We build single machines to order. One customer experiments with sensors at home. He wants a small battery-driven four-wheeled rover, with a camera that pans and tilts on a tower, to drive about his lawn. Indoors it must follow a dark tape line on a smooth floor.

He values pull above speed, because he will later add ballast and tow things. The rover has to turn about on a narrow garden path. It measures the distance ahead and the light on both sides, shows readings on a display and takes commands from a keypad. He will change its program often. Headlamps and two more swinging sensors will follow, so leave places for them. A switch within easy reach must stop the drive.

It works in dry weather, in grass that may be dewy, at 0 to 35 °C. The camera is a wireless 6 V block of 12 x 12 x 8 mm. Charging is overnight from the customer's 18 V adapter, with a 5.5 x 2.1 mm plug.

Our workshop has printers, a lathe, a mill and an electronics bench. Local and online suppliers do sheet metal, gears, castings, mouldings, finishing and circuit boards for us.

| Item | Target or limit |
|---|---|
| Number | 1 a year |
| Width, length, height | 420, 320, 330 mm at most |
| Mass, ready to drive | 6.5 kg at most |
| Payload on top | 0.3 kg |
| Ground clearance on the lawn | 25 mm at least |
| Turning about | on a path 550 mm wide |
| Full speed | 40 to 60 mm/s |
| Wheel torque, each side | 5 N m at least |
| Slope | climb and hold 15° |
| Running time, working hard | 45 min |
| Battery voltage | 12 V nominal at most |
| Tape line | 19 mm wide |
| Price | about €12,000 |

---

**Turning on a garden path**

With steered front wheels at a mean lock of 30° and a wheelbase of 150 mm, the outer front corner sweeps a circle of about 980 mm. If the two sides are driven separately, the rover spins on the spot. The tyres' corners, 185 mm out and 135 mm ahead, then sweep 2 × √(185² + 135²) = 458 mm. I choose skid steering.

The price is scrub. At the limit of 6.8 kg with payload (67 N) and a friction of 0.8, the tyres resist with 0.8 × 67 × 0.075 = 4.0 N m. Over a track of 312 mm that is 13 N a side, or 0.8 N m at wheels of 120 mm. A 15° slope asks for 67 × sin 15° × 0.06 = 1.0 N m in all. The customer's 5 N m a side therefore sets the drive. One wheel may have to take all of it when the other hangs free.

**Where to put a reduction of 1,200**

Wheels of 120 mm at 50 mm/s turn at 8 rpm. A cheap 360-size motor turns at 9,000 rpm and gives 0.01 N m.

| Layout | Verdict |
|---|---|
| A gearmotor in each wheel | Each must give the full 5 N m; four motors and four bridges |
| One motor a side, all gearing in the body | 6 N m at 18 mm radius is 333 N; in acetal 5 mm wide, module 1, 333 / (5 × 0.4) = 167 MPa, so the teeth fail |
| One motor a side, 30:1 in the body, 40:1 at each wheel | The same teeth see 0.22 / 0.018 = 12 N, or 6 MPa. Chosen |

The body's train is 10 to 100 teeth, then 12 through idlers of 54 to 36, so both wheels turn the same way. At each wheel sits the planetary set of a cordless screwdriver, (1 + 48/9)² = 40.1. It costs far less than an industrial gearbox.

At 70% for each part, 0.01 × 30 × 0.7 gives 0.2 N m, and 0.2 × 40 × 0.7 gives 5.6 N m. Speed at that load is 9,000 / 1,203 = 7.5 rpm, or 47 mm/s.

**A jammed wheel**

Unlimited, I estimate over 4 A and 15 N m at stall. Each bridge therefore chops at 1.8 A (0.18 V over a 0.1 Ω shunt), which holds a jammed wheel to about 6 N m. The nylon rim's 12 mm hex, 7 mm deep, then sees 6,000 / (6 × 7 × 3.46² / 3) = 36 MPa at its edges; 15 N m would make it 90. The spindle's flats see 6,000 / (2 × 5 × 2.64² / 3) = 260 MPa, so the spindle is 42CrMo4 at 30 HRC.

**Wheels out on brackets**

Coupling, gearbox and bearings stand in line, which uses most of the width allowed. Two stainless brackets, each an upturned U of 60 x 4 mm, carry them. With the whole 67 N on one wheel, the section through the tub's screws sees 67 × 121.5 / (51 × 4² / 6) = 60 MPa. If that wheel also slides sideways, 0.8 × 67 × 116.5 / 136 = 46 MPa comes on top: 106 MPa in all, about half of 304's yield. Sheet of 3 mm would see 106 × (4 / 3)² = 188 MPa, only just below yield, and leave nothing for ballast. Two 608 bearings 19 mm apart carry the spindle. The outer one takes 67 × 37.5 / 19 = 132 N, and 54 × 60 / 19 = 171 N more in such a slide: together about a fifth of its static rating.

The bracket springs and the tub does not, so a slider coupling in a rubber sleeve allows 1 mm between their shafts.

**Reading a line, clearing a lawn**

The sensors must look from a few millimetres, and fixed there they would miss the 25 mm clearance. They ride on a hinged skid, the stirrup. Shut, it lies flush under the belly. Let down 22° by a thumb screw, its heel runs 0.4 mm over the floor with the tyres unloaded; once they give it touches, and with the screw left loose it slides. The sensors then look from 3 to 6 mm. Five sensors at 8 mm pitch put at least two over a 19 mm tape that lies wholly under the row.

**Two packs, two rails**

One pack would be simpler, but a stalled drive could drag a nearly empty pack below the 8 V that the camera's regulator needs. A 9 V, 3.8 Ah pack lies low in the tub and feeds the bridges and the drive controller through a fuse and the stop switch. A 12 V, 1.2 Ah pack feeds the main controller, servos and camera. Two linear regulators lose 7 × 0.25 + 6 × 0.1 = 2.4 W into a heat sink outside the left panel; the servos' regulator switches. A diode and a resistor behind each jack let the one 18 V adapter charge either pack slowly, or both at once through a forked lead that comes in the box.

**Camera, display and places for more**

Three standard servos of 0.3 N m drop into the roof: one pans the camera, two wait for sensors. The camera head, some 20 g at 20 mm, needs 4 mN m to tilt; its sub-micro servo gives 50. The display leans at 57° in front, and the keypad lies on top within the lid. A tapped hole in each bracket leg waits for a headlamp, but the front right one lies behind the axle and must move ahead of it. Every socket is taken, so the boards must gain some for lamps and sensors.

**How one rover gets made**

For a single rover no mould or die pays, so nearly every shape comes from a printer, a laser and press brake, a lathe or a mill.

| Pieces | Material | Process and what it asks |
|---|---|---|
| Tub, riser, bumper, floor, tower base, stem, head | PETG | Printed; inserts where screws come out often |
| Deck, panels, roof, back shell, covers, stirrup | Aluminium 5052-H32, 1.5 to 2.5 mm | Laser-cut, bent at one thickness inside radius, reliefs at tabs |
| Axle brackets | Stainless 304, 4 mm | Laser-cut, bent, tapped; the lamp holes, 2 mm from the bend, drilled after it |
| Gearbox cases, bearing housings, hubs, post | Aluminium 6061-T6 | Turned; the seats that must align in one chucking |
| Idlers, output gears, cluster wheels | Acetal | Turned and hobbed |
| Cluster pinions | Brass C360 | Turned, knurled, hobbed |
| Axle pins, output and sun shafts | Stainless 303 | Turned |
| Spindles | 42CrMo4 | Turned, milled, journal ground |
| Six boards | FR4 | Etched and populated |

Bought: model-truck wheels with 12 mm hexes, motors, planetary sets, bearings, servos, packs, display, keypad and switches.

**Leads that let the covers open**

Three ribbons loop outside, from notches in the side panels to the drive controller in the riser. The leads of display, keypad and driver board have slack, so their covers open far enough to reach the plugs. The line sensors' lead has a loop for the skid's swing.

**Building and servicing**

1. Inserts, bushes and output shafts go into the tub, then each gear plate with motor and gears.
2. Stirrup, pack and nose cover follow, then brackets and deck.
3. Gearboxes, with couplings built on the bench, slide in through the bracket legs; the bearing units bolt on outside.
4. Drive controller, riser, floor with the 12 V pack, upper boards and side panels.
5. Roof with tower, then front panel, back shell, rear cover and wheels.

The 9 V pack draws out at the nose. A key reaches the motor screws through plugged holes, and the motor leaves by the pack's hatch. The main controller is programmed through a window in the right panel.

**Check against the brief**

| Target | Verdict |
|---|---|
| Size | Met: 370 wide, 285 long, 294 high with the head tilted |
| Mass | 6.0 kg estimated; to be weighed |
| Payload | Met: 3 N on the lid put 3 × 129 / 4 / (35 × 1.5² / 6) = 7 MPa on the back shell, which yields at 190, but it must sit beside the keypad |
| Clearance | Met with the tyres unloaded: 30 mm under the bracket legs, 36 under the belly. What they give under load is to be measured; over 5 mm calls for firmer foam |
| Turning | Met: 458 mm |
| Speed | Met on paper: 47 mm/s at the motor's rated load. On the flat, 15 N m at stall would mean 47 / (1 − 5.6 / 15) = 75 at 9 V and 75 × 11.2 / 9 = 93 from a full pack, so the drive controller caps the pulse width at 60%, except for heavy towing: 0.6 × 75 = 45 and 0.6 × 93 = 56; to be tested with a full pack |
| Torque | 5.6 N m calculated; efficiency and planetary sets to be tested. Without ballast the tyres slip at 0.8 × 67 × 0.06 / 2 = 1.6 N m a side |
| Slope | Climbing met on paper; holding to be tested |
| Running time | Drive 3.8 / 3.5 A = 65 min; upper rail about 1.2 / 1.33 A = 54 min with servos at their limit; to be tested |
| Charging overnight | Missed: an empty 9 V pack takes about 3.8 × 1.4 / 0.24 = 22 h, the 12 V pack 1.2 × 1.4 / 0.1 = 17 h, both at once on the forked lead. Before release, timed chargers that fill both packs in 10 h must replace the resistors, with 3.8 × 1.4 / 10 = 0.53 A and 1.2 × 1.4 / 10 = 0.17 A. Their circuit, their heat and their room on the driver and regulator boards have still to be worked out, and the model doesn't have them; his adapter must then give 0.7 A, which is to be checked |
| Voltage | Met: 9.6 V (9 V under load) and 12 V nominal. The 12 V pack is drawn as NiCd, which the EU bars from new portable batteries; NiMH must replace it |
| Tape line | To be tested |
| Distance ahead | Missed: the sonar's plate leans so far back that it looks up at 60°. The visor must be bent upright, and its room over the roof worked out |
| Light on both sides | Met: two photoresistors in each side of the tower |
| Stop switch | Met: on the open slope before the keypad, 224 mm up; it breaks the drive's 3.7 A at stall and bears 5 A |
| Dew, 0 to 35 °C | Open: the line bar lies bare under the belly, so its board must be lacquered; running time at 0 °C is to be tested |
| Price | Not costed; screwdriver gear sets, model wheels and tool-free processes serve it, but parts and hours must be added up before release |

Trade-offs I accept:
- There are no brakes or encoders: a shorted motor and the gearing hold the rover (with the stop switch off, the gearing alone), and distance travelled isn't measured.
- The spur gears come out only with deck, gearboxes and brackets off.
- The 12 V pack charges only with the main switch off.
- The servos aren't sealed, so rain is excluded.

Ballast eats into the brackets' margin. With 3 kg of it they see 106 × 9.8 / 6.8 = 153 MPa, about three quarters of 304's yield. With more, the rover must keep to even ground or get thicker brackets, so the customer has still to say how much he plans.

design.py (build123d, millimetres) builds the pieces and their assembly, and ends with product, the parts list, where each made piece names the folder of its shop programs. Its other words: bodies: what moves as one, the first standing still; joins: how the copies of a body hold; joints: a tree, each at 0 in the pose drawn; stops: copies that meet at the end of a range; couples: gears, screws, belts and cables; rolls: how it runs on the floor; cables: drawn only; order: each copy with the way it comes from, and how far; show: about six seconds of the product at work; along: threaded on before the wire is fixed; carries: the load of its use; yearly: how many are made in a year; spec: the ratings, loads, sizes and flows of such a product; drives: what moves each axis; tools: tool points with their payload. Part 1 of 4:

FILE: design.py
"""Offroader: a skid-steered four-wheel hobby rover with a camera tower. The front is -y; its own left is +x."""
import functools
import itertools
import math

from build123d import *


# Wheels and stance
TYRE_D, TYRE_W = 120, 58
WHEELBASE, TRACK = 150, 312
AXLE_Z = TYRE_D / 2
LUGS, LUG_W, LUG_SWEEP, LUG_H = 18, 9, 11, 2.5
SPIKE_H, SPIKE_ROWS = 2, (5, 15.5, 24.5)
BEAD_R, BEAD_IN, BEAD_OUT = 33, 19, 23
HEX_AF = 12  # the 12 mm hex of 1/10 model wheels

# Screws: tapped, clearance and pilot holes
M2, M2_5, M3, M4 = 2, 2.5, 3, 4
CLEAR = {M2: 2.4, M2_5: 2.9, M3: 3.4, M4: 4.5}
PILOT = {1.6: 1.3, 2.2: 1.7, 2.9: 2.3}
CLINCH_HOLE = 4.2
INSERT_LENGTH = {M3: 5, M4: 8}
SHEET = 1.5

# Tub; heights are above the axle line
TUB_W, TUB_L, TUB_WALL = 80, 208, 3
TUB_BOTTOM, TUB_FLOOR, TUB_TOP = -22.5, -20, 54.5
TUB_IN = TUB_W / 2 - TUB_WALL
TUB_SCREWS = [(s * 34.5, e * y) for s in (1, -1) for e in (-1, 1) for y in (54, 90)]
NOSE_SIDE_SCREW = (-81, 46.5)
NOSE_SCREWS = [(s * x, z) for x, z in ((30, -14), (32, NOSE_SIDE_SCREW[1])) for s in (1, -1)]
LOUVRE_W, LOUVRE_H, LOUVRE_Z, LOUVRE_BAR = 44, 18, 41, 2
MAIN_PACK, PACK_CORNER, PACK_Z = (35, 136, 35), 8, -8.5  # eight 4/3 A cells, 9 V under load
PAD_T, PAD_FITTED, COLLAR_L = 3, 2, 6
PACK_END, PACK_TOP = -TUB_L / 2 + PAD_FITTED + MAIN_PACK[1], PACK_Z + MAIN_PACK[2]
BED_FRONT, BED_W, LEAD_WAY, FINGER_NOTCH = -55, 30, 14, (14, 18)
PACK_PLUG, PACK_PLUG_Y = (10.2, 8, 5.2), -86  # each half of an XT30 pair
REAR_W, REAR_BOTTOM, REAR_TOP, REAR_JACK_Z = 74, -6, 54, -13
REAR_SCREWS = [(s * 33, z) for z in (2, 47) for s in (1, -1)]

# Spur train of one side, 30:1
MOTOR_MODULE, MOTOR_TEETH, WHEEL_TEETH, MOTOR_SHIFT = 0.5, 10, 100, 0.4
MODULE, PINION_TEETH, IDLER_TEETH, OUTPUT_TEETH, SHIFT = 1, 12, 54, 36, 0.3
BACKLASH = 0.08  # in modules, on each gear
IDLER_Z, MOTOR_ANGLE = 9, 55
IDLER_Y = WHEELBASE / 2 - math.sqrt((MODULE * (IDLER_TEETH + OUTPUT_TEETH) / 2) ** 2 - IDLER_Z ** 2)
CLUSTER_Z = IDLER_Z + math.sqrt((MODULE * (IDLER_TEETH + PINION_TEETH) / 2) ** 2 - IDLER_Y ** 2)
MOTOR_REACH = MOTOR_MODULE * (MOTOR_TEETH + WHEEL_TEETH) / 2
CLUSTER_AT = (0, CLUSTER_Z)
MOTOR_AT = (MOTOR_REACH * math.cos(math.radians(MOTOR_ANGLE)), CLUSTER_Z + MOTOR_REACH * math.sin(math.radians(MOTOR_ANGLE)))
IDLERS_AT = [(e * IDLER_Y, IDLER_Z) for e in (-1, 1)]
OUTPUTS_AT = [(e * WHEELBASE / 2, 0) for e in (-1, 1)]
PINS_AT = [CLUSTER_AT, *IDLERS_AT]
PLATE_X, PLATE_T = 22, 3
PLATE_FACE = PLATE_X + PLATE_T
GEAR_W, WHEEL_W, GEAR_PLAY = 5, 4, 0.3  # the spur trains, their pins and the planetary sets run in lithium grease
THRUST_X = TUB_IN - 1
GEAR_FACE = THRUST_X - GEAR_PLAY
SHAFT_D, RUNNING_D, SPIGOT_D = 6, 5.95, 5
PIN_END = TUB_IN + 1
PIN_TAP = 7.5
BUSH_D, BUSH_FLANGE = 9, 12
MOTOR_D, MOTOR_L, MOTOR_BOSS, MOTOR_SHAFT, MOTOR_HOLES = 27.7, 32.6, 10, 2.3, 17  # 360-size can motor
KEY_HOLE = 6

# Wheel unit; stations are distances from the robot's middle
COUPLING_X, COUPLING_L, COUPLING_D = 48, 29, 15
GRIP_X, GRIP_D, GRIP_L, SET_SCREW_AT = 42, 13, 13, 3  # the inner hub and its set screw stand out of the sleeve
DOG_W, DOG_H, DOG_GAP, DOG_TURN, DOG_LEAD = 4, 3, 0.5, 45, 0.5  # an Oldham coupling in the rubber sleeve
SHAFT_END, SUN_SHAFT_X, FLAT_L, FLAT_DEPTH = GRIP_X + GRIP_L, COUPLING_X + COUPLING_L - GRIP_L, 12, 0.5
HOSE_BORE, SLIDER_D, SLIDER_L = 12, 11.5, SUN_SHAFT_X - SHAFT_END - 2 * DOG_GAP
SLIP = 0.05  # the play of a sliding fit
CAP_X, CAP_D, CAP_T, CAP_SPIGOT = 78, 41, 5, 6
CASE_X, CASE_D, CASE_BORE = CAP_X + CAP_T, 38, 34.2
RING_X, RING_D, RING_L, RING_TIGHT = CASE_X + CAP_SPIGOT, 34, 16, 0.09
PLANET_MODULE, SUN_TEETH, PLANET_TEETH, RING_TEETH, SUN_SHIFT = 0.6, 9, 19, 48, 0.5  # two stages, 40:1
PLANET_ORBIT = PLANET_MODULE * (RING_TEETH - PLANET_TEETH) / 2
PLANET_W, PLANET_PIN, SUN_BORE, SUN_FLAT, END_PLAY = 6, 3, 3, 1, 0.2
STAGE_X = (RING_X + 0.3, RING_X + 9.2)
CARRIER_X = tuple(x + PLANET_W + END_PLAY for x in STAGE_X)
FLANGE_D, FLANGE_T, BOLT_R, BOLTS, BOLT_TURN = 58, 3, 25, 6, 15
BRACKET_W, BRACKET_L, BRACKET_T, BRACKET_FOOT = 220, 60, 4, -30
BRACKET_TOP = TUB_TOP + BRACKET_T
LAMP_SCREW = (-24, 47)
HOUSING_X, HOUSING_L, BARREL_D = BRACKET_W / 2 + FLANGE_T, 32, 45
HOUSING_FLANGE = (14, 18)
BEARING_BORE, BEARING_D, BEARING_W = 8, 22, 7  # 608
JOURNAL_D = BEARING_BORE + 0.005  # k5; the outer rings slide in H7
CASE_PILOT, SPACER_L = 2, 12
BEARINGS_X = (HOUSING_X + CASE_PILOT, HOUSING_X + CASE_PILOT + BEARING_W + SPACER_L)
HUB_X, HUB_L, HUB_NECK, HUB_NECK_L = BEARINGS_X[1] + BEARING_W, 17, 11, 6
FELT_D, FELT_BORE, FELT_T = 18, 10, 3
SPINDLE_X, DRIVE_L, DRIVE_AF, COLLAR_D = CARRIER_X[1] + END_PLAY, 5, 6, 11
JOURNAL_END, THREAD_L = HUB_X + HUB_L - 0.5, 11
CROSS_PIN_D, CROSS_PIN_X = 3, HUB_X + 12.5
WEB_X, WEB_T = HUB_X + HUB_L, 3

# Nose cover, line bar and deck
NOSE_BOTTOM, NOSE_TOP, NOSE_BACK, NOSE_LIP = TUB_BOTTOM - SHEET, 50.5, -35, 10
NOSE_CUT_Z, NOSE_TAB_Y, NOSE_TAB_Z = 16, -61, 6
STIRRUP_PIVOT, STIRRUP_L, STIRRUP_SWING, STIRRUP_PLAY = (-94, -16.5), 96, 22, 0.3
STIRRUP_FRONT, EAR_R, EAR_END, HEEL_W, HEEL_L, HEEL_RISE = -88, 4.5, -26, 40, 9, 50
HEEL_Y, QUADRANT_R, CLAMP_ANGLE = STIRRUP_PIVOT[0] + STIRRUP_L, STIRRUP_L - EAR_R, 2
SHOULDER_D, SHOULDER_L = 4, 2  # DIN 923 M3
LINE_Y, LINE_STANDOFF, LINE_SENSOR_Y, LINE_SENSOR_PITCH, LINE_SENSOR_W = -14, 7, -6.5, 8, 7  # CNY70, 6 high
POCKET_W, POCKET_FRONT, POCKET_BACK, POCKET_TOP, POCKET_WALL = 44, -28.5, 11, -12.5, 1.5
LINE_LEAD_Y, LINE_GROOVE = -17, (5, 3.2)
STANDOFF_L = 8
DECK_W, DECK_FRONT, DECK_BACK, DECK_T = 140, -115, 108, 2.5
DECK_Z = AXLE_Z + BRACKET_TOP
DECK_WIRES_AT, DECK_WIRES_HOLE = (0, 35), 16
STRIP_W, STRIP_L, STRIP_H, STRIP_Y = 104, 12, 7.5, -112
STRIP_SCREWS = [(s * 40, -110.5) for s in (1, -1)]
RISER_W, RISER_FRONT, RISER_BACK, RISER_H, RISER_WALL = 124, -108, 104, 22, 2.5
RISER_Z = DECK_Z + DECK_T
STACK_SCREWS = [(s * 48, e * 99.5) for s in (1, -1) for e in (-1, 1)]
BUMPER_W, BUMPER_FRONT, BUMPER_BACK, BUMPER_H, BUMPER_LIFT = 142, -118, -30, 13, 2
BUMPER_RIB, BUMPER_RECESS, BUMPER_SCREWS = 2, 2.5, (-55, -35, 35, 55)

# Housing; heights are above its floor
FLOOR_W, FLOOR_FRONT, FLOOR_BACK, FLOOR_T = 139, -121, 105, 4
FLOOR_Z = RISER_Z + RISER_H + FLOOR_T
HOUSE_W = 132
INSIDE = HOUSE_W / 2 - SHEET
PANEL_FOOT, PANEL_LEAN = (-115, 2), 57
PANEL_W, PANEL_L, PANEL_T = HOUSE_W, 55, 2
WINDOW, WINDOW_AT = (92, 38), 28
PANEL_SCREW_X, PANEL_SCREW_AT, DISPLAY_HOLES = 56, 31, (112, 39)
PANE, PANE_T, GLASS_DEPTH, DISPLAY_T = (97, 42), 1.5, 2, 5
ANGLE_W, ANGLE_FLANGE, ANGLE_LEG, ANGLE_HOLE = 20, 14.5, 28.5, 23
ROOF_FRONT, ROOF_H, VALLEY_Y, SLOPE, SLOPE_L = -82.5, 48, 6, 35, 76
TOP_H, BACK_Y, TAIL_H, TAIL_Y, TAIL_SLOPE = 92, 148, 11, 106, 15
PEAK_Y = VALLEY_Y + (TOP_H - ROOF_H) / math.tan(math.radians(SLOPE))
TAB_W, TAB_RIM = 14, 7
ROOF_TAB, SLOPE_TAB, TOP_TAB, BACK_TAB = (-72, 11), (38, 14), (88, 14), (42, 11)  # place along the face, depth of the screw
LUG_SCREWS = [(-29, 4.5), (100.5, 4.5)]
LEFT_NOTCHES, RIGHT_NOTCHES = [(-72, -36), (-21, -5)], [(-78, -62)]
NOTCH_H, RISER_NOTCH, REAR_NOTCH = 11, 6.5, (33, 16, 10)
GROMMET_AT, GROMMET_HOLE = (116, 70), 8
PORT_WINDOW = (20, 13)  # passes a 6-way programming plug
LID_W, LID_L, LID_T, LID_Y = 136, 80, 4, 110
KEYPAD, KEYPAD_FLANGE, KEYPAD_HOLES = (54, 42), (68, 56), (61, 49)
SWITCH_BUSH, SWITCH_PITCH, SWITCH_DEPTH, JACK_BUSH = 6, 9.4, 17, 8
SWITCH_TAB, RECEPTACLE = (0.8, 2.8, 6), (2.6, 4.4, 13)  # 2.8 mm tab to DIN 46244, and its insulated receptacle
SWITCHES_AT, JACK_AT, LAMPS_AT = [(43, 50), (-43, 50)], (47, 31), [(51.5, 43), (56.5, 43)]
SINK_L, SINK_H, SINK_BASE, FINS, FIN_T, FIN_PITCH, SINK_AT = 74, 14, 4, 6, 2.5, 7.5, (85, 28)
SINK_W = (FINS - 1) * FIN_PITCH + FIN_T
REGULATORS_AT = [(y, SINK_AT[1]) for y in (65, 89)]  # a TO-220 stands with its hole 16.4 to 23 over its board
LEG_DEPTH, LEG_PITCH, LEG_HOLE, LEG_ROOT, LEG_SHOULDER, LEG_L = 2.6, 2.54, 1.1, 12.7, 3.7, 13  # TO-220 leads
AUX_PACK, AUX_Y = (115, 46, 35), 32  # ten 4/5 sub-C cells
STRAP_X, STRAP_W, STRAP_T = -20, 20, 1.2

# Servos and tower
SERVO_Y, SERVO_X = -54, 52
SERVO_L, SERVO_W, SERVO_AXIS, SERVO_LUG = 40, 20, 10, 2.5  # standard hobby servo
SERVO_PITCHES, NUT_PLATE, NUT_PLATE_T = (10, 48), (18, 7), 3
SERVO_HOLES = [(s * SERVO_PITCHES[0] / 2, SERVO_AXIS + e * SERVO_PITCHES[1] / 2) for s in (1, -1) for e in (-1, 1)]
SPLINE_D, SPLINE_TOP, HORN_D, HORN_TOP, HORN_HOLE_R = 6, 14, 24, 17.5, 8.5
CROSS_HORN_D, CROSS_HORN_TURN = 30, 75
TOWER_W, TOWER_FRONT, TOWER_BACK, TOWER_H, TOWER_WALL, TOWER_BORE = 54, -70, -12, 19.5, 2, 26
TOWER_SCREWS = [(s * 22, y) for s in (1, -1) for y in (-46, -17)]
LIGHT_SENSORS_AT, LOOM_SLOT = [(-56, 12), (-30, 12)], (-63, 5)
MAST_WIRE_AT, MAST_WIRE_HOLE = (18, -31), 11  # its grommet passes a PH plug of 3 ways
SONAR_SLOT, SONAR_SLOT_SIZE = (9, -77), (16, 5)
VISOR_BEND, VISOR_BACK, VISOR_L, VISOR_SLOPE = -72, -38, 22, 30
VISOR_SCREWS = [(s * 22, -46) for s in (1, -1)]
SONAR_AT, SONAR_X, SONAR_D, SONAR_L, SONAR_STANDOFF = 12, 19, 10, 12, 4
SONAR_PINS, SONAR_PIN, SONAR_PIN_HOLE = 5, 0.7, 1
POST_D, POST_H, POST_FLANGE = 10, 18.5, 2.5
TENON, TENON_D, TENON_H, TENON_SCREW = 5, 6.5, 12, 3.5
STEM_W, STEM_FOOT, STEM_ARM, TIE_H, TILT_H, TILT_Y = 10, 17, 4, 6.5, 31, 0.5
HEAD_W, HEAD_FRONT, HEAD_BACK, HEAD_BOTTOM, HEAD_TOP = 17, -15, 6, -9, 18.5
MICRO_L, MICRO_W, MICRO_H, MICRO_AXIS, MICRO_HOLES = 17, 8.4, 14.5, 4.5, 20.5  # 3 g servo
CAMERA_W, CAMERA_L, LENS_Z, LEAD_SLOT = 12, 8, 5.5, 2
FIN_L, FIN_H, FIN_SHEET, FIN_ROOT, FIN_Y = 13, 11, 2, 1.4, -3
PAN = -25

# Boards: outline, screw holes and sockets (x, y, turn, series, ways)
PCB_T, PCB_CORNER, PCB_HOLE, BOSS_H = 1.6, 2, 3.2, 4
DRIVER, DRIVER_Z, DRIVER_HOLES = (56, 50), 25, (46, 38)
DRIVE_CPU, DRIVE_CPU_Y, DRIVE_CPU_HOLES = (100, 88), -38, (56, 78)
MAIN_CPU, MAIN_CPU_Y, MAIN_CPU_HOLES = (110, 82), -41, (100, 72)
POWER, POWER_AT, POWER_HOLES = (64, 38), (32, 77), [(-27, -14), (-27, 14), (18, 0)]
LINE_BAR, LINE_HOLES = (42, 26), [(s * 17, 9) for s in (1, -1)]
SONAR_BOARD, SONAR_HOLE, SONAR_HOLES = (54, 19), 2.7, [(s * 9, 5.5) for s in (1, -1)]
RIBBON_PITCH, HEADER_X, RIBBON_H = 1.27, 40, 11.4
SIDE_ENTRY = {"PH": (6.3, 2.95), "PicoBlade": (4.5, 1.25)}  # a lying socket's mouth: ahead of its pins, and over the board
PORT_AT, PORT_H = (-48, -4), 9  # the main controller's programming header, which faces the right panel
# Plugs: pitch, width, offset from the pins, overhang at the ends, depth in the socket, height over it, and the socket's height
PLUG_SERIES = {"VH": (3.96, 5.2, -1.4, 1.1, 6, 3, 11.1), "XH": (2.5, 4.1, -0.5, 1.6, 5, 2.5, 7.1), "PH": (2, 2.9, -0.55, 1.1, 3, 2, 5.7), "PicoBlade": (1.25, 1.6, 0.45, 0.7, 2, 1.2, 3.6),
               "IDC": (2.54, 6.1, 0, 3.4, 6, 5, 9.1)}
RIBBONS = [(1, -54, 26), (1, -13, 10), (-1, -70, 10)]  # side, y, ways
# On a board that a pack feeds, no two sockets take the same plug, except the two motors'
SOCKETS = {
    "driver": {"J1": (-5, 19, 0, "VH", 2), "J2": (7, 19, 0, "VH", 3), "J3": (-12, -2, 0, "XH", 2), "J4": (12, -2, 0, "XH", 2), "J5": (23.5, -4, 90, "PH", 6),
               "J6": (16.5, 11, 0, "PH", 2), "J7": (-14.5, 19.5, 0, "PH", 3)},
    "drive cpu": {"J4": (0, 38, 0, "PH", 6)},
    "main cpu": {"J4": (-22, -36, 0, "PH", 10), "J5": (-27, -24, 0, "PH", 3), "J6": (-16, -24, 0, "PH", 3), "J7": (16, -24, 0, "PH", 3), "J8": (27, -24, 0, "PH", 3), "J9": (-28, 35, 0, "PH", 7),
                 "J10": (20, 35, 0, "PH", 4), "J11": (47.5, -10, 90, "PH side", 8), "J12": (2, -36, 0, "PH", 8), "J13": (24, -36, 0, "PH", 9)},
    "power": {"J1": (-17, -14, 0, "XH", 2), "J2": (-17, 14, 0, "XH", 3), "J3": (-4.5, 14, 0, "XH", 4), "J4": (-5, -14, 0, "PH", 4), "J5": (6.5, 14, 0, "PH", 2),
              "J6": (14, 14, 0, "PicoBlade", 4), "J7": (21, 14, 0, "PicoBlade", 2)},
    "line": {"J1": (6, 3, 90, "PicoBlade side", 8)},
    "sonar": {"J1": (0, -1, 0, "PicoBlade", 8)},
}
KEYPAD_SOCKET = (-22, -15)


def grid(pitches, y=0):
    """The four corners of a hole pattern."""
    return [(s * pitches[0] / 2, y + e * pitches[1] / 2) for s in (1, -1) for e in (-1, 1)]


def polar(radius, angle, start=(0, 0)):
    return start[0] + radius * math.cos(math.radians(angle)), start[1] + radius * math.sin(math.radians(angle))


MOTOR_SCREWS = [polar(e * MOTOR_HOLES / 2, MOTOR_ANGLE + 90, MOTOR_AT) for e in (1, -1)]
CLAMP_AT = polar(QUADRANT_R, CLAMP_ANGLE, STIRRUP_PIVOT)
STIRRUP_BOSSES = [(1, STIRRUP_PIVOT, 0), (-1, STIRRUP_PIVOT, 0), (-1, CLAMP_AT, STIRRUP_PLAY)]  # side, place, and height of the pad outside

# Faces that carry several pieces; the z of each points out of the metal
FRONT_FACE = Plane((0, *PANEL_FOOT), (1, 0, 0), (0, *polar(1, PANEL_LEAN + 90)))
ROOF_FACE = Plane.XY.offset(ROOF_H)
SLOPE_FACE = Plane((0, VALLEY_Y, ROOF_H), (1, 0, 0), (0, *polar(1, SLOPE + 90)))
TOP_FACE = Plane.XY.offset(TOP_H)
BACK_FACE = Plane((0, BACK_Y, 0), (-1, 0, 0), (0, 1, 0))
SONAR_FACE = Plane((0, *polar(SONAR_AT, 180 + VISOR_SLOPE, (VISOR_BEND, SHEET))), (1, 0, 0), (0, *polar(1, VISOR_SLOPE + 90)))
ROOF_TABS, BACK_TABS = [(ROOF_FACE, ROOF_TAB), (SLOPE_FACE, SLOPE_TAB)], [(TOP_FACE, TOP_TAB), (BACK_FACE, BACK_TAB)]


def seen_from_side(face, along, depth):
    return tuple(face.from_local_coords((0, along, -depth)))[1:]


TAB_SCREWS = [seen_from_side(face, *tab) for face, tab in ROOF_TABS + BACK_TABS] + [seen_from_side(FRONT_FACE, PANEL_SCREW_AT, PANEL_T + ANGLE_HOLE)]
LOW = (Align.CENTER, Align.CENTER, Align.MIN)
HIGH = (Align.CENTER, Align.CENTER, Align.MAX)


# Sketches that several pieces share
def gear_section(module, teeth, shift=0.0, backlash=BACKLASH, addendum=1.0, dedendum=1.25):
    """Involute teeth of 20 degrees, the first one on +x."""
    pressure = math.radians(20)
    base = module * teeth / 2 * math.cos(pressure)
    tip, root = module * (teeth / 2 + shift + addendum), module * (teeth / 2 + shift - dedendum)
    involute = lambda angle: math.tan(angle) - angle
    half = lambda r: math.degrees((math.pi / 2 + 2 * shift * math.tan(pressure) - backlash) / teeth + involute(pressure) - involute(math.acos(min(base / r, 1))))
    flank = [max(base, root), (max(base, root) + tip) / 2, tip]
    edges = []
    for k in range(teeth):
        middle = 360 * k / teeth
        for way in (-1, 1):
            edges.append(Edge.make_three_point_arc(*[polar(r, middle + way * half(r)) for r in flank]))
            if root < base:
                edges.append(Edge.make_line(polar(root, middle + way * half(base)), polar(base, middle + way * half(base))))
        edges.append(Edge.make_three_point_arc(*[polar(tip, middle + way * half(tip)) for way in (-1, 0, 1)]))
        edges.append(Edge.make_three_point_arc(*[polar(root, middle + a) for a in (half(root), 180 / teeth, 360 / teeth - half(root))]))
    with BuildSketch() as section:
        make_face(edges)
    face = section.face()
    return face if face.normal_at().Z > 0 else -face


def bent_section(plane, line, thickness=SHEET):
    """Sheet that lies to the left of the line, bent with an inside radius of one thickness."""
    points = [Vector(*p) for p in line]
    ways = [(b - a).normalized() for a, b in zip(points, points[1:])]
    lefts = [Vector(-w.Y, w.X) for w in ways]
    inner = [p + (a + b) * thickness / (1 + a.dot(b)) for p, a, b in zip(points, lefts[:1] + lefts, lefts + lefts[-1:])]
    with BuildSketch(plane) as section:
        Polygon(*points, *inner[::-1], align=None)
        for k in range(1, len(points) - 1):
            radii = (2, 1) if ways[k - 1].cross(ways[k]).Z > 0 else (1, 2)
            for corner, radius in zip((points[k], inner[k]), radii):
                fillet(section.vertices().sort_by_distance(corner)[0], radius * thickness)
    return section.sketch


def half_section(*outline):
    """The half section (radius, z) of a turned piece."""
    with BuildSketch(Plane.XZ) as section:
        Polygon(*outline, align=None)
    return section.sketch


def sleeve(bore, outside, length, edge=0.3):
    a, b = bore / 2, outside / 2
    return [(a + edge, 0), (b - edge, 0), (b, edge), (b, length - edge), (b - edge, length), (a + edge, length), (a, length - edge), (a, edge)]


def side_tabs(depth):
    """The two tabs that a cover folds down for the side panels, and the reliefs that they stand in."""
    root = INSIDE - 2 * SHEET
    with BuildPart() as reliefs:
        with BuildSketch():
            with Locations((INSIDE, 0), (-INSIDE, 0)):
                Rectangle(4 * SHEET, TAB_W)
                with GridLocations(0, TAB_W + SHEET, 1, 2):
                    SlotOverall(7 * SHEET, SHEET)
        extrude(amount=-SHEET)
    with BuildPart() as tabs:
        extrude(bent_section(Plane.XZ, [(INSIDE, -depth - TAB_RIM), (INSIDE, 0), (root - SHEET, 0)]), amount=TAB_W / 2, both=True)
        fillet(tabs.edges().filter_by(Axis.X).group_by(Axis.Z)[0], 3)
        with Locations(Plane.YZ * Pos(0, -depth, INSIDE)):
            Hole(CLINCH_HOLE / 2, SHEET)
        mirror(about=Plane.YZ)
    return reliefs.part, tabs.part


def bare_board(size, holes, hole=PCB_HOLE):
    with BuildPart() as board:
        with BuildSketch():
            RectangleRounded(*size, PCB_CORNER)
            with Locations(*holes):
                Circle(hole / 2, mode=Mode.SUBTRACT)
        extrude(amount=PCB_T)
    return board.part


# Tub and first gearing
def make_tub():
    """Origin on the axle line. What lies inside it is"""
    floor, front = TUB_FLOOR, -TUB_L / 2
    with BuildPart() as tub:
        with BuildSketch(Plane.XY.offset(TUB_BOTTOM)):
            RectangleRounded(TUB_W, TUB_L, TUB_WALL)
        extrude(amount=TUB_TOP - TUB_BOTTOM)
        chamfer(tub.edges().group_by(Axis.Z)[0], 1)
        with BuildSketch(Plane.XY.offset(floor)):
            RectangleRounded(2 * TUB_IN, TUB_L - 2 * TUB_WALL, 1)
        extrude(amount=TUB_TOP - floor, mode=Mode.SUBTRACT)
        # sills close the gap under the deck between the brackets
        with Locations(*[(s * (TUB_W - TUB_WALL) / 2, 0, TUB_TOP) for s in (1, -1)]):
            Box(TUB_WALL, WHEELBASE - BRACKET_L - 1, BRACKET_T - 0.3, align=LOW)
        # corbels for the brackets' screws and the nose's side screws
        for x, y, width in [(x, y, 10) for x, y in TUB_SCREWS] + [(s * TUB_IN, NOSE_SIDE_SCREW[0] - 1, 10) for s in (1, -1)]:
            s = math.copysign(1, x)
            with BuildSketch(Plane.XZ.offset(-y)):
                Polygon((s * (TUB_IN - 7.5), TUB_TOP), (s * TUB_IN, TUB_TOP), (s * TUB_IN, TUB_TOP - 21), (s * (TUB_IN - 7.5), TUB_TOP - 13), align=None)
            extrude(amount=width / 2, both=True)
        # pillars for the screws of nose and rear cover, and bosses for the stirrup's
        with BuildSketch(Plane.XY.offset(floor)):
            with GridLocations(2 * TUB_IN - 12, 0, 2, 1):
                with Locations((0, front + TUB_WALL + 2.5)):
                    Rectangle(12, 5)
            with Locations(*[(x, -front - TUB_WALL - 2.5) for x, z in REAR_SCREWS[:2]]):
                Rectangle(8, 5)
        extrude(amount=TUB_TOP - floor)
        for s, at, pad in STIRRUP_BOSSES:
            with Locations(Plane((s * (TUB_W / 2 + pad), *at), z_dir=(s, 0, 0))):
                Cylinder(EAR_R, 8 + pad, align=HIGH)
            with Locations((s * (TUB_IN - 2.5), at[0], floor)):
                Box(5, 2 * EAR_R, at[1] - floor, align=LOW)
        # the main pack's bed and hooded stop: two ribs, with its lead between them
        hood = PACK_TOP + 2.3
        for s in (1, -1):
            with BuildSketch(Plane.YZ.offset(s * LEAD_WAY / 2)):
                Polygon((BED_FRONT, floor), (PACK_END + 13, floor), (PACK_END + 3, hood), (PACK_END - 8, hood), (PACK_END - 8, PACK_TOP + 1), (PACK_END - 4, PACK_TOP - 1.5), (PACK_END, PACK_TOP - 1.5),
                        (PACK_END, PACK_Z + 1.5), (BED_FRONT + 10, PACK_Z + 1.5), (BED_FRONT, PACK_Z - 3), align=None)
            extrude(amount=s * (BED_W - LEAD_WAY) / 2)
        with BuildSketch(Plane.XZ.offset(-PACK_END)):
            with Locations((0, PACK_Z)):
                RectangleRounded(MAIN_PACK[0] + 0.6, MAIN_PACK[2] + 0.3, PACK_CORNER, align=(Align.CENTER, Align.MIN))
        extrude(amount=PACK_END - BED_FRONT, mode=Mode.SUBTRACT)
        # the line bar's pocket in the belly, and the groove for its lead
        with Locations((0, (POCKET_FRONT + POCKET_BACK) / 2, TUB_BOTTOM)):
            Box(POCKET_W + 2 * POCKET_WALL, POCKET_BACK - POCKET_FRONT + 2 * POCKET_WALL, POCKET_TOP + POCKET_WALL - TUB_BOTTOM, align=LOW)
        with Locations((0, LINE_LEAD_Y, TUB_BOTTOM)):
            Box(TUB_IN, LINE_GROOVE[0] + 2 * POCKET_WALL, LINE_GROOVE[1] + POCKET_WALL, align=(Align.MIN, Align.CENTER, Align.MIN))
            Box(TUB_W / 2, *LINE_GROOVE, align=(Align.MIN, Align.CENTER, Align.MIN), mode=Mode.SUBTRACT)
        with Locations((0, (POCKET_FRONT + POCKET_BACK) / 2, TUB_BOTTOM)):
            Box(POCKET_W, POCKET_BACK - POCKET_FRONT, POCKET_TOP - TUB_BOTTOM, align=LOW, mode=Mode.SUBTRACT)
        # the pack's front collar, and on it a splash hood behind the louvre, open above
        with Locations((0, front + TUB_WALL, floor)):
            Box(2 * TUB_IN - 24, COLLAR_L, LOUVRE_Z - LOUVRE_H / 2 - 2 - floor, align=(Align.CENTER, Align.MIN, Align.MIN))
        with Locations((0, front + TUB_WALL, LOUVRE_Z)):
            Box(2 * TUB_IN - 24, 4.5, LOUVRE_H + 4, align=(Align.CENTER, Align.MIN, Align.CENTER))
            with Locations((0, 0, 3)):
                Box(2 * TUB_IN - 28, 3, LOUVRE_H + 4, align=(Align.CENTER, Align.MIN, Align.CENTER), mode=Mode.SUBTRACT)
        # the pack's hatch, with a notch for a finger on each side and one for its plug below; the driver board's hatch, the charge jack's hole and the louvre
        with BuildSketch(Plane.XZ.offset(-front)):
            with Locations((0, PACK_Z)):
                Rectangle(MAIN_PACK[0] + 1, MAIN_PACK[2] + 0.8, align=(Align.CENTER, Align.MIN))
                Rectangle(LEAD_WAY, PACK_Z - floor, align=(Align.CENTER, Align.MAX))
            with Locations((0, PACK_Z + MAIN_PACK[2] / 2)):
                RectangleRounded(MAIN_PACK[0] + 2 * FINGER_NOTCH[0], FINGER_NOTCH[1], 5)
        extrude(amount=-TUB_WALL - COLLAR_L, mode=Mode.SUBTRACT)
        with BuildSketch(Plane.XZ.offset(front)):
            with Locations((0, DRIVER_Z)):
                Rectangle(DRIVER[0] + 2, DRIVER[1] + 2)
            with Locations((0, REAR_JACK_Z)):
                Circle(JACK_BUSH / 2 + 0.25)
        extrude(amount=TUB_WALL, mode=Mode.SUBTRACT)
        with BuildSketch(Plane.XZ.offset(-front)):
            with Locations((0, LOUVRE_Z)):
                with GridLocations(0, LOUVRE_H / 2, 1, 2):
                    Rectangle(LOUVRE_W - LOUVRE_BAR, LOUVRE_H / 2 - LOUVRE_BAR)
        extrude(amount=-TUB_WALL, mode=Mode.SUBTRACT)
        # the pins have room in their pockets: the two output shafts line a gear plate up before its screws are tightened
        for s in (1, -1):
            wall = Plane((s * TUB_W / 2, 0, 0), (0, s, 0), (s, 0, 0))
            with BuildSketch(wall.offset(-TUB_WALL)):
                with Locations(*PINS_AT):
                    Circle(5.5)
            extrude(amount=THRUST_X - TUB_IN)
            with BuildSketch(wall.offset(PIN_END - TUB_W / 2)):
                with Locations(*PINS_AT):
                    Circle(SHAFT_D / 2 + 0.3)
            extrude(amount=THRUST_X - PIN_END, mode=Mode.SUBTRACT)
            with Locations(wall):
                with Locations(*PINS_AT):
                    Hole(CLEAR[M3] / 2, TUB_WALL)
                with Locations(*OUTPUTS_AT):
                    Hole(BUSH_D / 2, TUB_WALL)
                with Locations(*MOTOR_SCREWS):  # a key reaches the motor's screws from outside; the motor then leaves by the pack's hatch
                    Hole(KEY_HOLE / 2, TUB_WALL)
                with Locations((s * NOSE_SIDE_SCREW[0], NOSE_SIDE_SCREW[1])):
                    Hole((M3 + 1) / 2, 8)
        with Locations(*[Plane((s * (TUB_W / 2 + pad), *at), z_dir=(s, 0, 0)) for s, at, pad in STIRRUP_BOSSES]):
            Hole((M3 + 1) / 2, 6.5)
        for e, screws in ((-1, NOSE_SCREWS), (1, REAR_SCREWS)):
            with Locations(*[Plane((x, e * TUB_L / 2, z), z_dir=(0, e, 0)) for x, z in screws]):
                Hole((M3 + 1) / 2, 7)
        with Locations(*[(x, y, TUB_TOP) for x, y in TUB_SCREWS]):
            Hole((M4 + 1) / 2, 9.5)
    return tub.part


def make_gear_plate():
    """Carries the motor, the three axle pins and the inner bushes of one side"""
    with BuildPart() as plate:
        with BuildSketch() as blank:
            reach = WHEELBASE / 2 + 9
            Polygon((-reach, -9), (reach, -9), (reach, 9), (MOTOR_AT[0] + 15, IDLER_Z + 8), (MOTOR_AT[0] + 15, MOTOR_AT[1] + 14), (MOTOR_AT[0] - 14, MOTOR_AT[1] + 14),
                    (-6, CLUSTER_Z + 6), (-IDLER_Y, IDLER_Z + 8), (-reach, 9), align=None)
            fillet(blank.vertices(), 6)
        extrude(amount=PLATE_T)
        with Locations(*PINS_AT):
            Hole(SPIGOT_D / 2)
        with Locations(*OUTPUTS_AT):
            Hole(BUSH_D / 2)
        with Locations(MOTOR_AT):
            Hole(MOTOR_BOSS / 2)
        with Locations(*MOTOR_SCREWS):
            Hole(CLEAR[M2_5] / 2)
    return plate.part


PIN_L = PIN_END - PLATE_X
PIN_OUTLINE = [(0, 0), (SPIGOT_D / 2 - 0.3, 0), (SPIGOT_D / 2 + 0.02, 0.5), (SPIGOT_D / 2 + 0.02, PLATE_T), (RUNNING_D / 2, PLATE_T), (RUNNING_D / 2, PIN_L - 0.3), (RUNNING_D / 2 - 0.3, PIN_L), (0, PIN_L)]


def make_axle_pin():
    """A gear's axle and the gear plate's spacer; its spigot is 0.04 tight in the plate"""
    with BuildPart() as pin:
        revolve(half_section(*PIN_OUTLINE), Axis.Z)
        with Locations((0, 0, PIN_L)):
            Cylinder(M3 / 2, PIN_TAP, align=HIGH, mode=Mode.SUBTRACT)
            Cylinder((M3 - 0.5) / 2, PIN_TAP + 1.5, align=HIGH, mode=Mode.SUBTRACT)
    return pin.part


IDLER_L, OUTPUT_L = GEAR_FACE - PLATE_FACE - GEAR_PLAY, GEAR_FACE - PLATE_FACE - 1 - GEAR_PLAY
IDLER_HUB, OUTPUT_HUB, PINION_HUB, PINION_TIGHT, PINION_W = 11, 12, 9.5, 0.08, GEAR_W + 1


def hubbed_gear(teeth, shift, width, hub, length):
    """Teeth from z = 0 to their width, then the hub."""
    with BuildPart() as gear:
        extrude(gear_section(MODULE, teeth, shift), amount=width)
        revolve(half_section((0, width), (hub / 2, width), (hub / 2, length - 0.4), (hub / 2 - 0.4, length), (0, length)), Axis.Z)
        with Locations((0, 0, length)):
            CounterSinkHole(SHAFT_D / 2, SHAFT_D / 2 + 0.3, counter_sink_angle=90)
    return gear.part


def make_idler_gear():
    return hubbed_gear(IDLER_TEETH, -SHIFT, GEAR_W, IDLER_HUB, IDLER_L)


def make_output_gear():
    return hubbed_gear(OUTPUT_TEETH, SHIFT, GEAR_W, OUTPUT_HUB, OUTPUT_L)


def make_cluster_pinion():
    return hubbed_gear(PINION_TEETH, SHIFT, PINION_W, PINION_HUB + PINION_TIGHT, IDLER_L)


def make_cluster_wheel():
    with BuildPart() as wheel:
        extrude(gear_section(MOTOR_MODULE, WHEEL_TEETH, -MOTOR_SHIFT), amount=WHEEL_W)
        with Locations((0, 0, WHEEL_W)):
            CounterSinkHole(PINION_HUB / 2, PINION_HUB / 2 + 0.3, counter_sink_angle=90)
    return wheel.part


SHAFT_L, KNURL = SHAFT_END - PLATE_X, (GEAR_FACE - OUTPUT_L - PLATE_X + 0.5, GEAR_FACE - PLATE_X - 0.5)
SHAFT_OUTLINE = [(0, 0), (RUNNING_D / 2 - 0.5, 0), (RUNNING_D / 2, 0.5), (RUNNING_D / 2, KNURL[0]), (SHAFT_D / 2 + 0.03, KNURL[0] + 0.3), (SHAFT_D / 2 + 0.03, KNURL[1] - 0.3),
                 (RUNNING_D / 2, KNURL[1]), (RUNNING_D / 2, SHAFT_L - 0.5), (RUNNING_D / 2 - 0.5, SHAFT_L), (0, SHAFT_L)]
FLAT_AT = SHAFT_D / 2 - FLAT_DEPTH


def make_output_shaft():
    """Knurled for its gear, with a flat for the coupling's set screw"""
    with BuildPart() as shaft:
        revolve(half_section(*SHAFT_OUTLINE), Axis.Z)
        with Locations((0, -SHAFT_D / 2, SHAFT_L)):
            Box(SHAFT_D, 2 * FLAT_DEPTH, FLAT_L, align=HIGH, mode=Mode.SUBTRACT)
    return shaft.part


# Wheel unit
SUN_SEAT, SUN_SHAFT_L = STAGE_X[0] - SUN_SHAFT_X, STAGE_X[0] + PLANET_W - 0.5 - SUN_SHAFT_X
SUN_SHAFT_OUTLINE = [(0, 0), (RUNNING_D / 2 - 0.5, 0), (RUNNING_D / 2, 0.5), (RUNNING_D / 2, SUN_SEAT), (SUN_BORE / 2 + 0.008, SUN_SEAT),
                     (SUN_BORE / 2 + 0.008, SUN_SHAFT_L - 0.5), (SUN_BORE / 2 - 0.3, SUN_SHAFT_L), (0, SUN_SHAFT_L)]


def make_sun_shaft():
    """Runs in the gearbox's cap and takes the screwdriver motor's pinion, lightly pressed on a D; the other flat is the set screw's"""
    with BuildPart() as shaft:
        revolve(half_section(*SUN_SHAFT_OUTLINE), Axis.Z)
        with Locations((0, -SHAFT_D / 2, 0)):
            Box(SHAFT_D, 2 * FLAT_DEPTH, FLAT_L, align=LOW, mode=Mode.SUBTRACT)
        with Locations((0, -SUN_FLAT, SUN_SEAT)):
            Box(SUN_BORE, 1, PLANET_W, align=(Align.CENTER, Align.MAX, Align.MIN), mode=Mode.SUBTRACT)
    return shaft.part


SET_SCREW_WAY = (*polar(1, -90 - DOG_TURN), 0)


def make_coupling_hub():
    """Its dogs lie at 45 degrees to the set screw, so that two hubs face to face have theirs crossed."""
    with BuildPart() as hub:
        revolve(half_section(*sleeve(SHAFT_D, GRIP_D, GRIP_L + DOG_H)), Axis.Z)
        with BuildSketch(Plane.XY.offset(GRIP_L)):
            Circle(GRIP_D)
            Rectangle(GRIP_D + 1, DOG_W - SLIP, mode=Mode.SUBTRACT)
        extrude(amount=DOG_H, mode=Mode.SUBTRACT)
        with BuildSketch(Plane((0, 0, SET_SCREW_AT), z_dir=SET_SCREW_WAY)):
            Circle(M3 / 2)
        extrude(amount=GRIP_D, mode=Mode.SUBTRACT)
    return hub.part


SLIDER_BORE = SHAFT_D + 0.1


def make_coupling_slider():
    """On the bench a 6 mm rod lines it up with the hubs while the sleeve goes on."""
    half = DOG_W / 2
    with BuildPart() as slider:
        Cylinder(SLIDER_D / 2, SLIDER_L, align=LOW)
        Hole(SLIDER_BORE / 2)
        for end in (Plane.YZ, Plane((0, 0, SLIDER_L), (1, 0, 0), (0, 1, 0))):
            with BuildSketch(end):
                Polygon((-half - DOG_LEAD, 0), (half + DOG_LEAD, 0), (half, DOG_LEAD), (half, DOG_H), (-half, DOG_H), (-half, DOG_LEAD), align=None)
            extrude(amount=SLIDER_D, both=True, mode=Mode.SUBTRACT)
    return slider.part


CAP_L, CAP_SCREW_DEPTH = CAP_T + CAP_SPIGOT, 7
CAP_OUTLINE = [(SHAFT_D / 2, 0), (CAP_D / 2 - 1, 0), (CAP_D / 2, 1), (CAP_D / 2, CAP_T), (CASE_BORE / 2 - 0.03, CAP_T), (CASE_BORE / 2 - 0.03, CAP_L - 0.5), (CASE_BORE / 2 - 0.53, CAP_L),
               (SHAFT_D / 2 + 0.3, CAP_L), (SHAFT_D / 2, CAP_L - 0.3)]


def make_gearbox_cap():
    """Closes the planetary unit where the screwdriver's motor was, and is the bearing that centres the sun."""
    with BuildPart() as cap:
        revolve(half_section(*CAP_OUTLINE), Axis.Z)
        for s in (1, -1):
            with Locations(Plane((0, s * CASE_BORE / 2, CAP_T + CAP_SPIGOT / 2), z_dir=(0, s, 0))):
                Hole(PILOT[2.2] / 2, CAP_SCREW_DEPTH)
    return cap.part


CASE_LEG, CASE_FLATS, CARRIER_ROOM, PILOT_BORE = BRACKET_W / 2 - CASE_X, CASE_D - 1, 30, 17
CASE_FACE = CASE_LEG + FLANGE_T
CASE_L, PILOT_D, RING_SEAT = CASE_FACE + CASE_PILOT - 0.1, BEARING_D - 0.04, RING_D - RING_TIGHT
CASE_OUTSIDE = [(CASE_D / 2 - 0.3, 0), (CASE_D / 2, 0.3), (CASE_D / 2, CASE_LEG - BRACKET_T), (CAP_D / 2 - 0.5, CASE_LEG - BRACKET_T), (CAP_D / 2, CASE_LEG - BRACKET_T + 0.5), (CAP_D / 2, CASE_LEG),
                (FLANGE_D / 2 - 0.3, CASE_LEG), (FLANGE_D / 2, CASE_LEG + 0.3)]
CASE_END = [(PILOT_D / 2 - 0.3, CASE_L), (PILOT_D / 2, CASE_L - 0.3), (PILOT_D / 2, CASE_FACE), (FLANGE_D / 2 - 0.3, CASE_FACE), (FLANGE_D / 2, CASE_FACE - 0.3)]
CASE_INSIDE = [(CASE_BORE / 2 + 0.3, 0), (CASE_BORE / 2, 0.3), (CASE_BORE / 2, CAP_SPIGOT), (RING_SEAT / 2, CAP_SPIGOT + 0.5), (RING_SEAT / 2, CAP_SPIGOT + RING_L), (CARRIER_ROOM / 2, CAP_SPIGOT + RING_L),
               (CARRIER_ROOM / 2, CASE_LEG), (PILOT_BORE / 2, CASE_LEG), (PILOT_BORE / 2, CASE_L)]


def make_gearbox_case():
    """The ring gear is pressed in against a shoulder. The flange is clamped between bracket and housing, metal on metal; the pilot centres the housing and leaves the bearings 0.1 of end play."""
    with BuildPart() as case:
        revolve(half_section(*CASE_OUTSIDE, *CASE_END[::-1], *CASE_INSIDE[::-1]), Axis.Z)
        with PolarLocations(BOLT_R, BOLTS, BOLT_TURN):
            Hole(CLEAR[M3] / 2)
        with GridLocations(0, CASE_FLATS + 2, 1, 2):  # the heads of the cap's screws pass the bracket's hole
            Box(CASE_D, 2, CAP_SPIGOT, align=LOW, mode=Mode.SUBTRACT)
        with Locations(Plane.XZ * Pos(0, CAP_SPIGOT / 2)):
            Hole(CLEAR[M2] / 2)
    return case.part


SEAT_L, SNOUT_D = HUB_X - HOUSING_X, 30
HOUSING_OUTLINE = [(BEARING_D / 2 + 0.5, 0), (BARREL_D / 2 - 0.3, 0), (BARREL_D / 2, 0.3), (BARREL_D / 2, HOUSING_FLANGE[0]), (FLANGE_D / 2 - 0.5, HOUSING_FLANGE[0]), (FLANGE_D / 2, HOUSING_FLANGE[0] + 0.5),
                   (FLANGE_D / 2, HOUSING_FLANGE[1] - 0.5), (FLANGE_D / 2 - 0.5, HOUSING_FLANGE[1]), (SNOUT_D / 2, HOUSING_FLANGE[1]), (SNOUT_D / 2, HOUSING_L - 1), (SNOUT_D / 2 - 1, HOUSING_L),
                   (FELT_D / 2, HOUSING_L), (FELT_D / 2, SEAT_L), (BEARING_D / 2, SEAT_L), (BEARING_D / 2, 0.5)]


def make_bearing_housing():
    """One bore takes both 608 bearings and the gearbox's pilot; the barrel presses the gearbox's flange on the bracket's leg."""
    with BuildPart() as housing:
        revolve(half_section(*HOUSING_OUTLINE), Axis.Z)
        with PolarLocations(BOLT_R, BOLTS, BOLT_TURN):
            Hole(CLEAR[M3] / 2)
    return housing.part


OUTER_SPACER, INNER_SPACER = (18, BEARING_D - 0.1), (BEARING_BORE + 0.1, COLLAR_D)


def make_outer_spacer():
    with BuildPart() as spacer:
        revolve(half_section(*sleeve(*OUTER_SPACER, SPACER_L)), Axis.Z)
    return spacer.part


def make_inner_spacer():
    with BuildPart() as spacer:
        revolve(half_section(*sleeve(*INNER_SPACER, SPACER_L)), Axis.Z)
    return spacer.part


COLLAR_END, SHOULDER, SPINDLE_L, RELIEF_D, RELIEF_L = BEARINGS_X[0] - SPINDLE_X, JOURNAL_END - SPINDLE_X, JOURNAL_END + THREAD_L - SPINDLE_X, 3, 1.6
DRIVE_D = BEARING_BORE - SLIP
SPINDLE_OUTLINE = [(0, 0), (DRIVE_D / 2 - 0.5, 0), (DRIVE_D / 2, 0.5), (DRIVE_D / 2, DRIVE_L), (COLLAR_D / 2, DRIVE_L), (COLLAR_D / 2, COLLAR_END), (JOURNAL_D / 2, COLLAR_END),
                   (JOURNAL_D / 2, SHOULDER - 0.5), (BEARING_BORE / 2 - 0.5, SHOULDER), (RELIEF_D / 2, SHOULDER), (RELIEF_D / 2, SHOULDER + RELIEF_L), (M4 / 2, SHOULDER + RELIEF_L),
                   (M4 / 2, SPINDLE_L - 0.5), (M4 / 2 - 0.5, SPINDLE_L), (0, SPINDLE_L)]


def make_spindle():
    """Two flats for the carrier, a collar for the bearings, a cross hole for the hub and M4 for the wheel nut"""
    with BuildPart() as spindle:
        revolve(half_section(*SPINDLE_OUTLINE), Axis.Z)
        with GridLocations(0, DRIVE_AF - SLIP + 2, 1, 2):
            Box(BEARING_BORE, 2, DRIVE_L, align=LOW, mode=Mode.SUBTRACT)
        with Locations(Plane.XZ * Pos(0, CROSS_PIN_X - SPINDLE_X)):
            Hole(CROSS_PIN_D / 2)
    return spindle.part


HUB_BORE, HUB_SLOT_W, HUB_SLOT_L = BEARING_BORE + 0.02, CROSS_PIN_D + 0.1, WEB_X - CROSS_PIN_X + CROSS_PIN_D / 2 + 0.3


def make_hex_hub():
    """The cross pin lies in a slot, so that the wheel nut clamps hub, bearings and spacer against the collar"""
    with BuildPart() as hub:
        with BuildSketch(Plane.XY.offset(HUB_NECK_L)):
            RegularPolygon(HEX_AF / 2, 6, major_radius=False)
        extrude(amount=HUB_L - HUB_NECK_L)
        revolve(half_section((0, 0), (HUB_NECK / 2 - 0.3, 0), (HUB_NECK / 2, 0.3), (HUB_NECK / 2, HUB_NECK_L), (0, HUB_NECK_L)), Axis.Z)
        with Locations(Rot(180, 0, 0)):
            CounterSinkHole(HUB_BORE / 2, HUB_BORE / 2 + 0.3, counter_sink_angle=90)
        with Locations((0, 0, HUB_L)):
            Box(HUB_SLOT_W, HEX_AF, HUB_SLOT_L, align=HIGH, mode=Mode.SUBTRACT)
    return hub.part


def make_felt_ring():
    with BuildPart() as ring:  # the hub's neck squeezes it by an eighth
        Cylinder(FELT_D / 2, FELT_T, align=LOW)
        Hole(FELT_BORE / 2)
    return ring.part


def make_axle_bracket():
    """An upturned U across the tub, with a gearbox in each leg. Origin on the axle."""
    with BuildPart() as bracket:
        half = BRACKET_W / 2
        extrude(bent_section(Plane.XZ, [(half, BRACKET_FOOT), (half, BRACKET_TOP), (-half, BRACKET_TOP), (-half, BRACKET_FOOT)], BRACKET_T), amount=BRACKET_L / 2, both=True)
        fillet(bracket.edges().filter_by(Axis.X).group_by(Axis.Z)[0], 8)
        for s in (1, -1):
            with Locations(Plane((s * half, 0, 0), (0, s, 0), (s, 0, 0))):
                Hole(CAP_D / 2 + 0.15, BRACKET_T)
                with PolarLocations(BOLT_R, BOLTS, BOLT_TURN):
                    Hole(M3 / 2, BRACKET_T)
                with Locations(LAMP_SCREW):  # for a headlamp that is not yet fitted
                    Hole(M3 / 2, BRACKET_T)
        with Locations((0, WHEELBASE / 2, BRACKET_TOP)):
            with Locations(*[p for p in TUB_SCREWS if p[1] < 0]):
                Hole(CLEAR[M4] / 2, BRACKET_T)
            with Locations(*[p for p in STACK_SCREWS if p[1] < 0]):
                Hole(M3 / 2, BRACKET_T)
    return bracket.part

# Nose, line bar and deck
def make_nose_cover():
    """The grey front of the tub, and the main pack's door: it draws straight out under the nose strip. Its lip is folded under the tub, ahead of the stirrup. Origin on the axle line."""
    half, front = TUB_W / 2 + SHEET, -TUB_L / 2 - SHEET
    with BuildPart() as nose:
        extrude(bent_section(Plane.XY.offset(NOSE_TAB_Z), [(-half, NOSE_BACK), (-half, front), (half, front), (half, NOSE_BACK)]), amount=NOSE_TOP - NOSE_TAB_Z, dir=(0, 0, 1))
        with BuildSketch(Plane.YZ):
            with Locations((front, NOSE_CUT_Z)):
                Rectangle(NOSE_TAB_Y - front, NOSE_CUT_Z - NOSE_TAB_Z, align=(Align.MIN, Align.MAX))
        extrude(amount=half, both=True, mode=Mode.SUBTRACT)
        extrude(bent_section(Plane.YZ, [(front, NOSE_CUT_Z), (front, NOSE_BOTTOM), (front + NOSE_LIP, NOSE_BOTTOM)]), amount=half, both=True)
        with BuildSketch(Plane.XZ.offset(-front)):
            with Locations((half, NOSE_CUT_Z - SHEET / 2), (-half, NOSE_CUT_Z - SHEET / 2)):
                SlotOverall(7 * SHEET, SHEET)
        extrude(amount=-SHEET, mode=Mode.SUBTRACT)
        fillet(nose.edges().filter_by(Axis.Z).filter_by(lambda e: e.center().Z < TUB_BOTTOM).group_by(Axis.Y)[-1], 1.5)
        fillet(nose.edges().filter_by(Axis.X).filter_by(lambda e: e.center().Y > NOSE_TAB_Y - 1), 1.5)
        with BuildSketch(Plane.XZ.offset(-front)):
            with Locations((0, LOUVRE_Z + LOUVRE_H / 2)):
                RectangleRounded(LOUVRE_W, 2 * LOUVRE_H, 1)
            with Locations(*NOSE_SCREWS):
                Circle(CLEAR[M3] / 2)
        extrude(amount=-SHEET, mode=Mode.SUBTRACT)
        with Locations(Plane.YZ * Pos(NOSE_SIDE_SCREW)):
            Hole(CLEAR[M3] / 2)
    return nose.part


def make_battery_pad():
    with BuildPart() as pad:
        with BuildSketch():
            RectangleRounded(MAIN_PACK[0] - 5, MAIN_PACK[2] - 5, 3)
        extrude(amount=PAD_T)
    return pad.part


def make_rear_cover():
    """Carries the driver board: it draws the main fuse and the tub's plugs out with it"""
    with BuildPart() as cover:
        with BuildSketch():
            with Locations((0, REAR_BOTTOM)):
                RectangleRounded(REAR_W, REAR_TOP - REAR_BOTTOM, 3, align=(Align.CENTER, Align.MIN))
        extrude(amount=SHEET)
        with Locations(*REAR_SCREWS):
            Hole(CLEAR[M3] / 2)
        with Locations(*grid(DRIVER_HOLES, DRIVER_Z)):
            Hole(CLINCH_HOLE / 2)
    return cover.part


LINE_STANDOFFS = [(x, LINE_Y - y) for x, y in LINE_HOLES]


def quadrant_arc(start, end, width):
    """A band with round ends about the stirrup's pivot."""
    at = lambda aside, angle: polar(QUADRANT_R + aside, angle, STIRRUP_PIVOT)
    with BuildSketch() as band:
        with BuildLine():
            for s, angle in ((-1, start), (1, end)):
                ThreePointArc(*[at(s * width / 2, a) for a in (start, (start + end) / 2, end)])
                ThreePointArc(at(-width / 2, angle), polar(width / 2, angle + 90 * s, at(0, angle)), at(width / 2, angle))
        make_face()
    return band.sketch


def make_stirrup():
    """Carries the line bar on its back and guards it; the sensors look through its slot. Origin on the axle line"""
    half, ear_top, bend = TUB_W / 2 + STIRRUP_PLAY + SHEET, STIRRUP_PIVOT[1] + EAR_R, 2 * SHEET
    knee = (HEEL_Y + bend * math.tan(math.radians(HEEL_RISE / 2)), NOSE_BOTTOM)
    with BuildPart() as stirrup:
        extrude(bent_section(Plane.XZ.offset(-HEEL_Y), [(-half, ear_top), (-half, NOSE_BOTTOM), (half, NOSE_BOTTOM), (half, ear_top)]), amount=HEEL_Y - STIRRUP_FRONT, dir=(0, -1, 0))
        # the left flange stops short of the lead
        with Locations((half - bend, EAR_END, NOSE_BOTTOM)):
            Box(bend, HEEL_Y - EAR_END, ear_top - NOSE_BOTTOM, align=Align.MIN, mode=Mode.SUBTRACT)
        extrude(bent_section(Plane.YZ, [(HEEL_Y - bend, NOSE_BOTTOM), knee, polar(HEEL_L, HEEL_RISE, knee)]), amount=HEEL_W / 2, both=True)
        # two ears for the pivots, and on the right a quadrant whose slot ends the swing
        for x in (half - SHEET, -half):
            with BuildSketch(Plane.YZ.offset(x)):
                with Locations(STIRRUP_PIVOT):
                    Circle(EAR_R)
                    Rectangle(STIRRUP_FRONT - STIRRUP_PIVOT[0], 2 * EAR_R, align=(Align.MIN, Align.CENTER))
                    Circle(SHOULDER_D / 2 + 0.1, mode=Mode.SUBTRACT)
            extrude(amount=SHEET)
        for start, width, mode in ((0, 2 * EAR_R, Mode.ADD), (CLAMP_ANGLE, CLEAR[M3], Mode.SUBTRACT)):
            extrude(Plane.YZ.offset(-half) * quadrant_arc(start, CLAMP_ANGLE + STIRRUP_SWING, width), amount=SHEET, dir=(1, 0, 0), mode=mode)
        with BuildSketch(Plane.XY.offset(NOSE_BOTTOM)):
            with Locations((0, LINE_SENSOR_Y)):
                RectangleRounded(4 * LINE_SENSOR_PITCH + LINE_SENSOR_W + 1, LINE_SENSOR_W + 0.8, 0.5)
            with Locations(*LINE_STANDOFFS):
                Circle(CLINCH_HOLE / 2)
        extrude(amount=SHEET, mode=Mode.SUBTRACT)
    return stirrup.part


def make_deck():
    with BuildPart() as deck:
        with BuildSketch():
            with Locations((0, DECK_FRONT)):
                RectangleRounded(DECK_W, DECK_BACK - DECK_FRONT, 3, align=(Align.CENTER, Align.MIN))
        extrude(amount=DECK_T)
        with Locations(DECK_WIRES_AT):
            Hole(DECK_WIRES_HOLE / 2)
        with Locations(*TUB_SCREWS):
            Hole(CLEAR[M4] / 2)
        with Locations(*STACK_SCREWS):
            Hole(CLEAR[M3] / 2)
        with Locations(*grid(DRIVE_CPU_HOLES, DRIVE_CPU_Y)):
            Hole(CLINCH_HOLE / 2)
        with Locations(*STRIP_SCREWS):
            Hole(M2_5 / 2)
    return deck.part


def make_nose_strip():
    """The dark buffer under the deck's front edge."""
    with BuildPart() as strip:
        with BuildSketch():
            RectangleRounded(STRIP_W, STRIP_L, 1.5)
        extrude(amount=STRIP_H)
        chamfer(strip.edges().group_by(Axis.Z)[0], 0.5)
        with Locations(*[Pos(x, y - STRIP_Y) * Rot(180, 0, 0) for x, y in STRIP_SCREWS]):
            CounterBoreHole(CLEAR[M2_5] / 2, 2.7, 2)
    return strip.part


def make_riser():
    """The black frame between deck and housing; the drive controller lies in it."""
    with BuildPart() as riser:
        with BuildSketch():
            with Locations((0, (RISER_FRONT + RISER_BACK) / 2)):
                RectangleRounded(RISER_W, RISER_BACK - RISER_FRONT, 4)
            with BuildSketch(mode=Mode.SUBTRACT) as room:
                with Locations((0, (RISER_FRONT + RISER_BACK) / 2)):
                    Rectangle(RISER_W - 2 * RISER_WALL, RISER_BACK - RISER_FRONT - 2 * RISER_WALL)
                with Locations(*[(x + math.copysign(5, x), y + math.copysign(5, y)) for x, y in STACK_SCREWS]):
                    Rectangle(20, 20, mode=Mode.SUBTRACT)
                with Locations(*[(x, RISER_FRONT) for x in BUMPER_SCREWS[1:3]]):
                    Rectangle(8, 22, mode=Mode.SUBTRACT)
                fillet(room.vertices(), 1.5)
        extrude(amount=RISER_H)
        with Locations(*STACK_SCREWS):
            Hole(CLEAR[M3] / 2)
        with Locations(*[Plane.XZ * Pos(x, BUMPER_LIFT + BUMPER_H / 2, -RISER_FRONT) for x in BUMPER_SCREWS]):
            Hole(PILOT[2.9] / 2, 9.5)
        for s, notches in ((1, LEFT_NOTCHES), (-1, RIGHT_NOTCHES)):
            for start, end in notches:
                with Locations((s * RISER_W / 2, (start + end) / 2, RISER_H)):
                    Box(4 * RISER_WALL, end - start, RISER_NOTCH, align=HIGH, mode=Mode.SUBTRACT)
        with Locations((REAR_NOTCH[0], RISER_BACK, RISER_H)):  # for the stop switch's wires
            Box(REAR_NOTCH[1], 4 * RISER_WALL, REAR_NOTCH[2], align=HIGH, mode=Mode.SUBTRACT)
    return riser.part
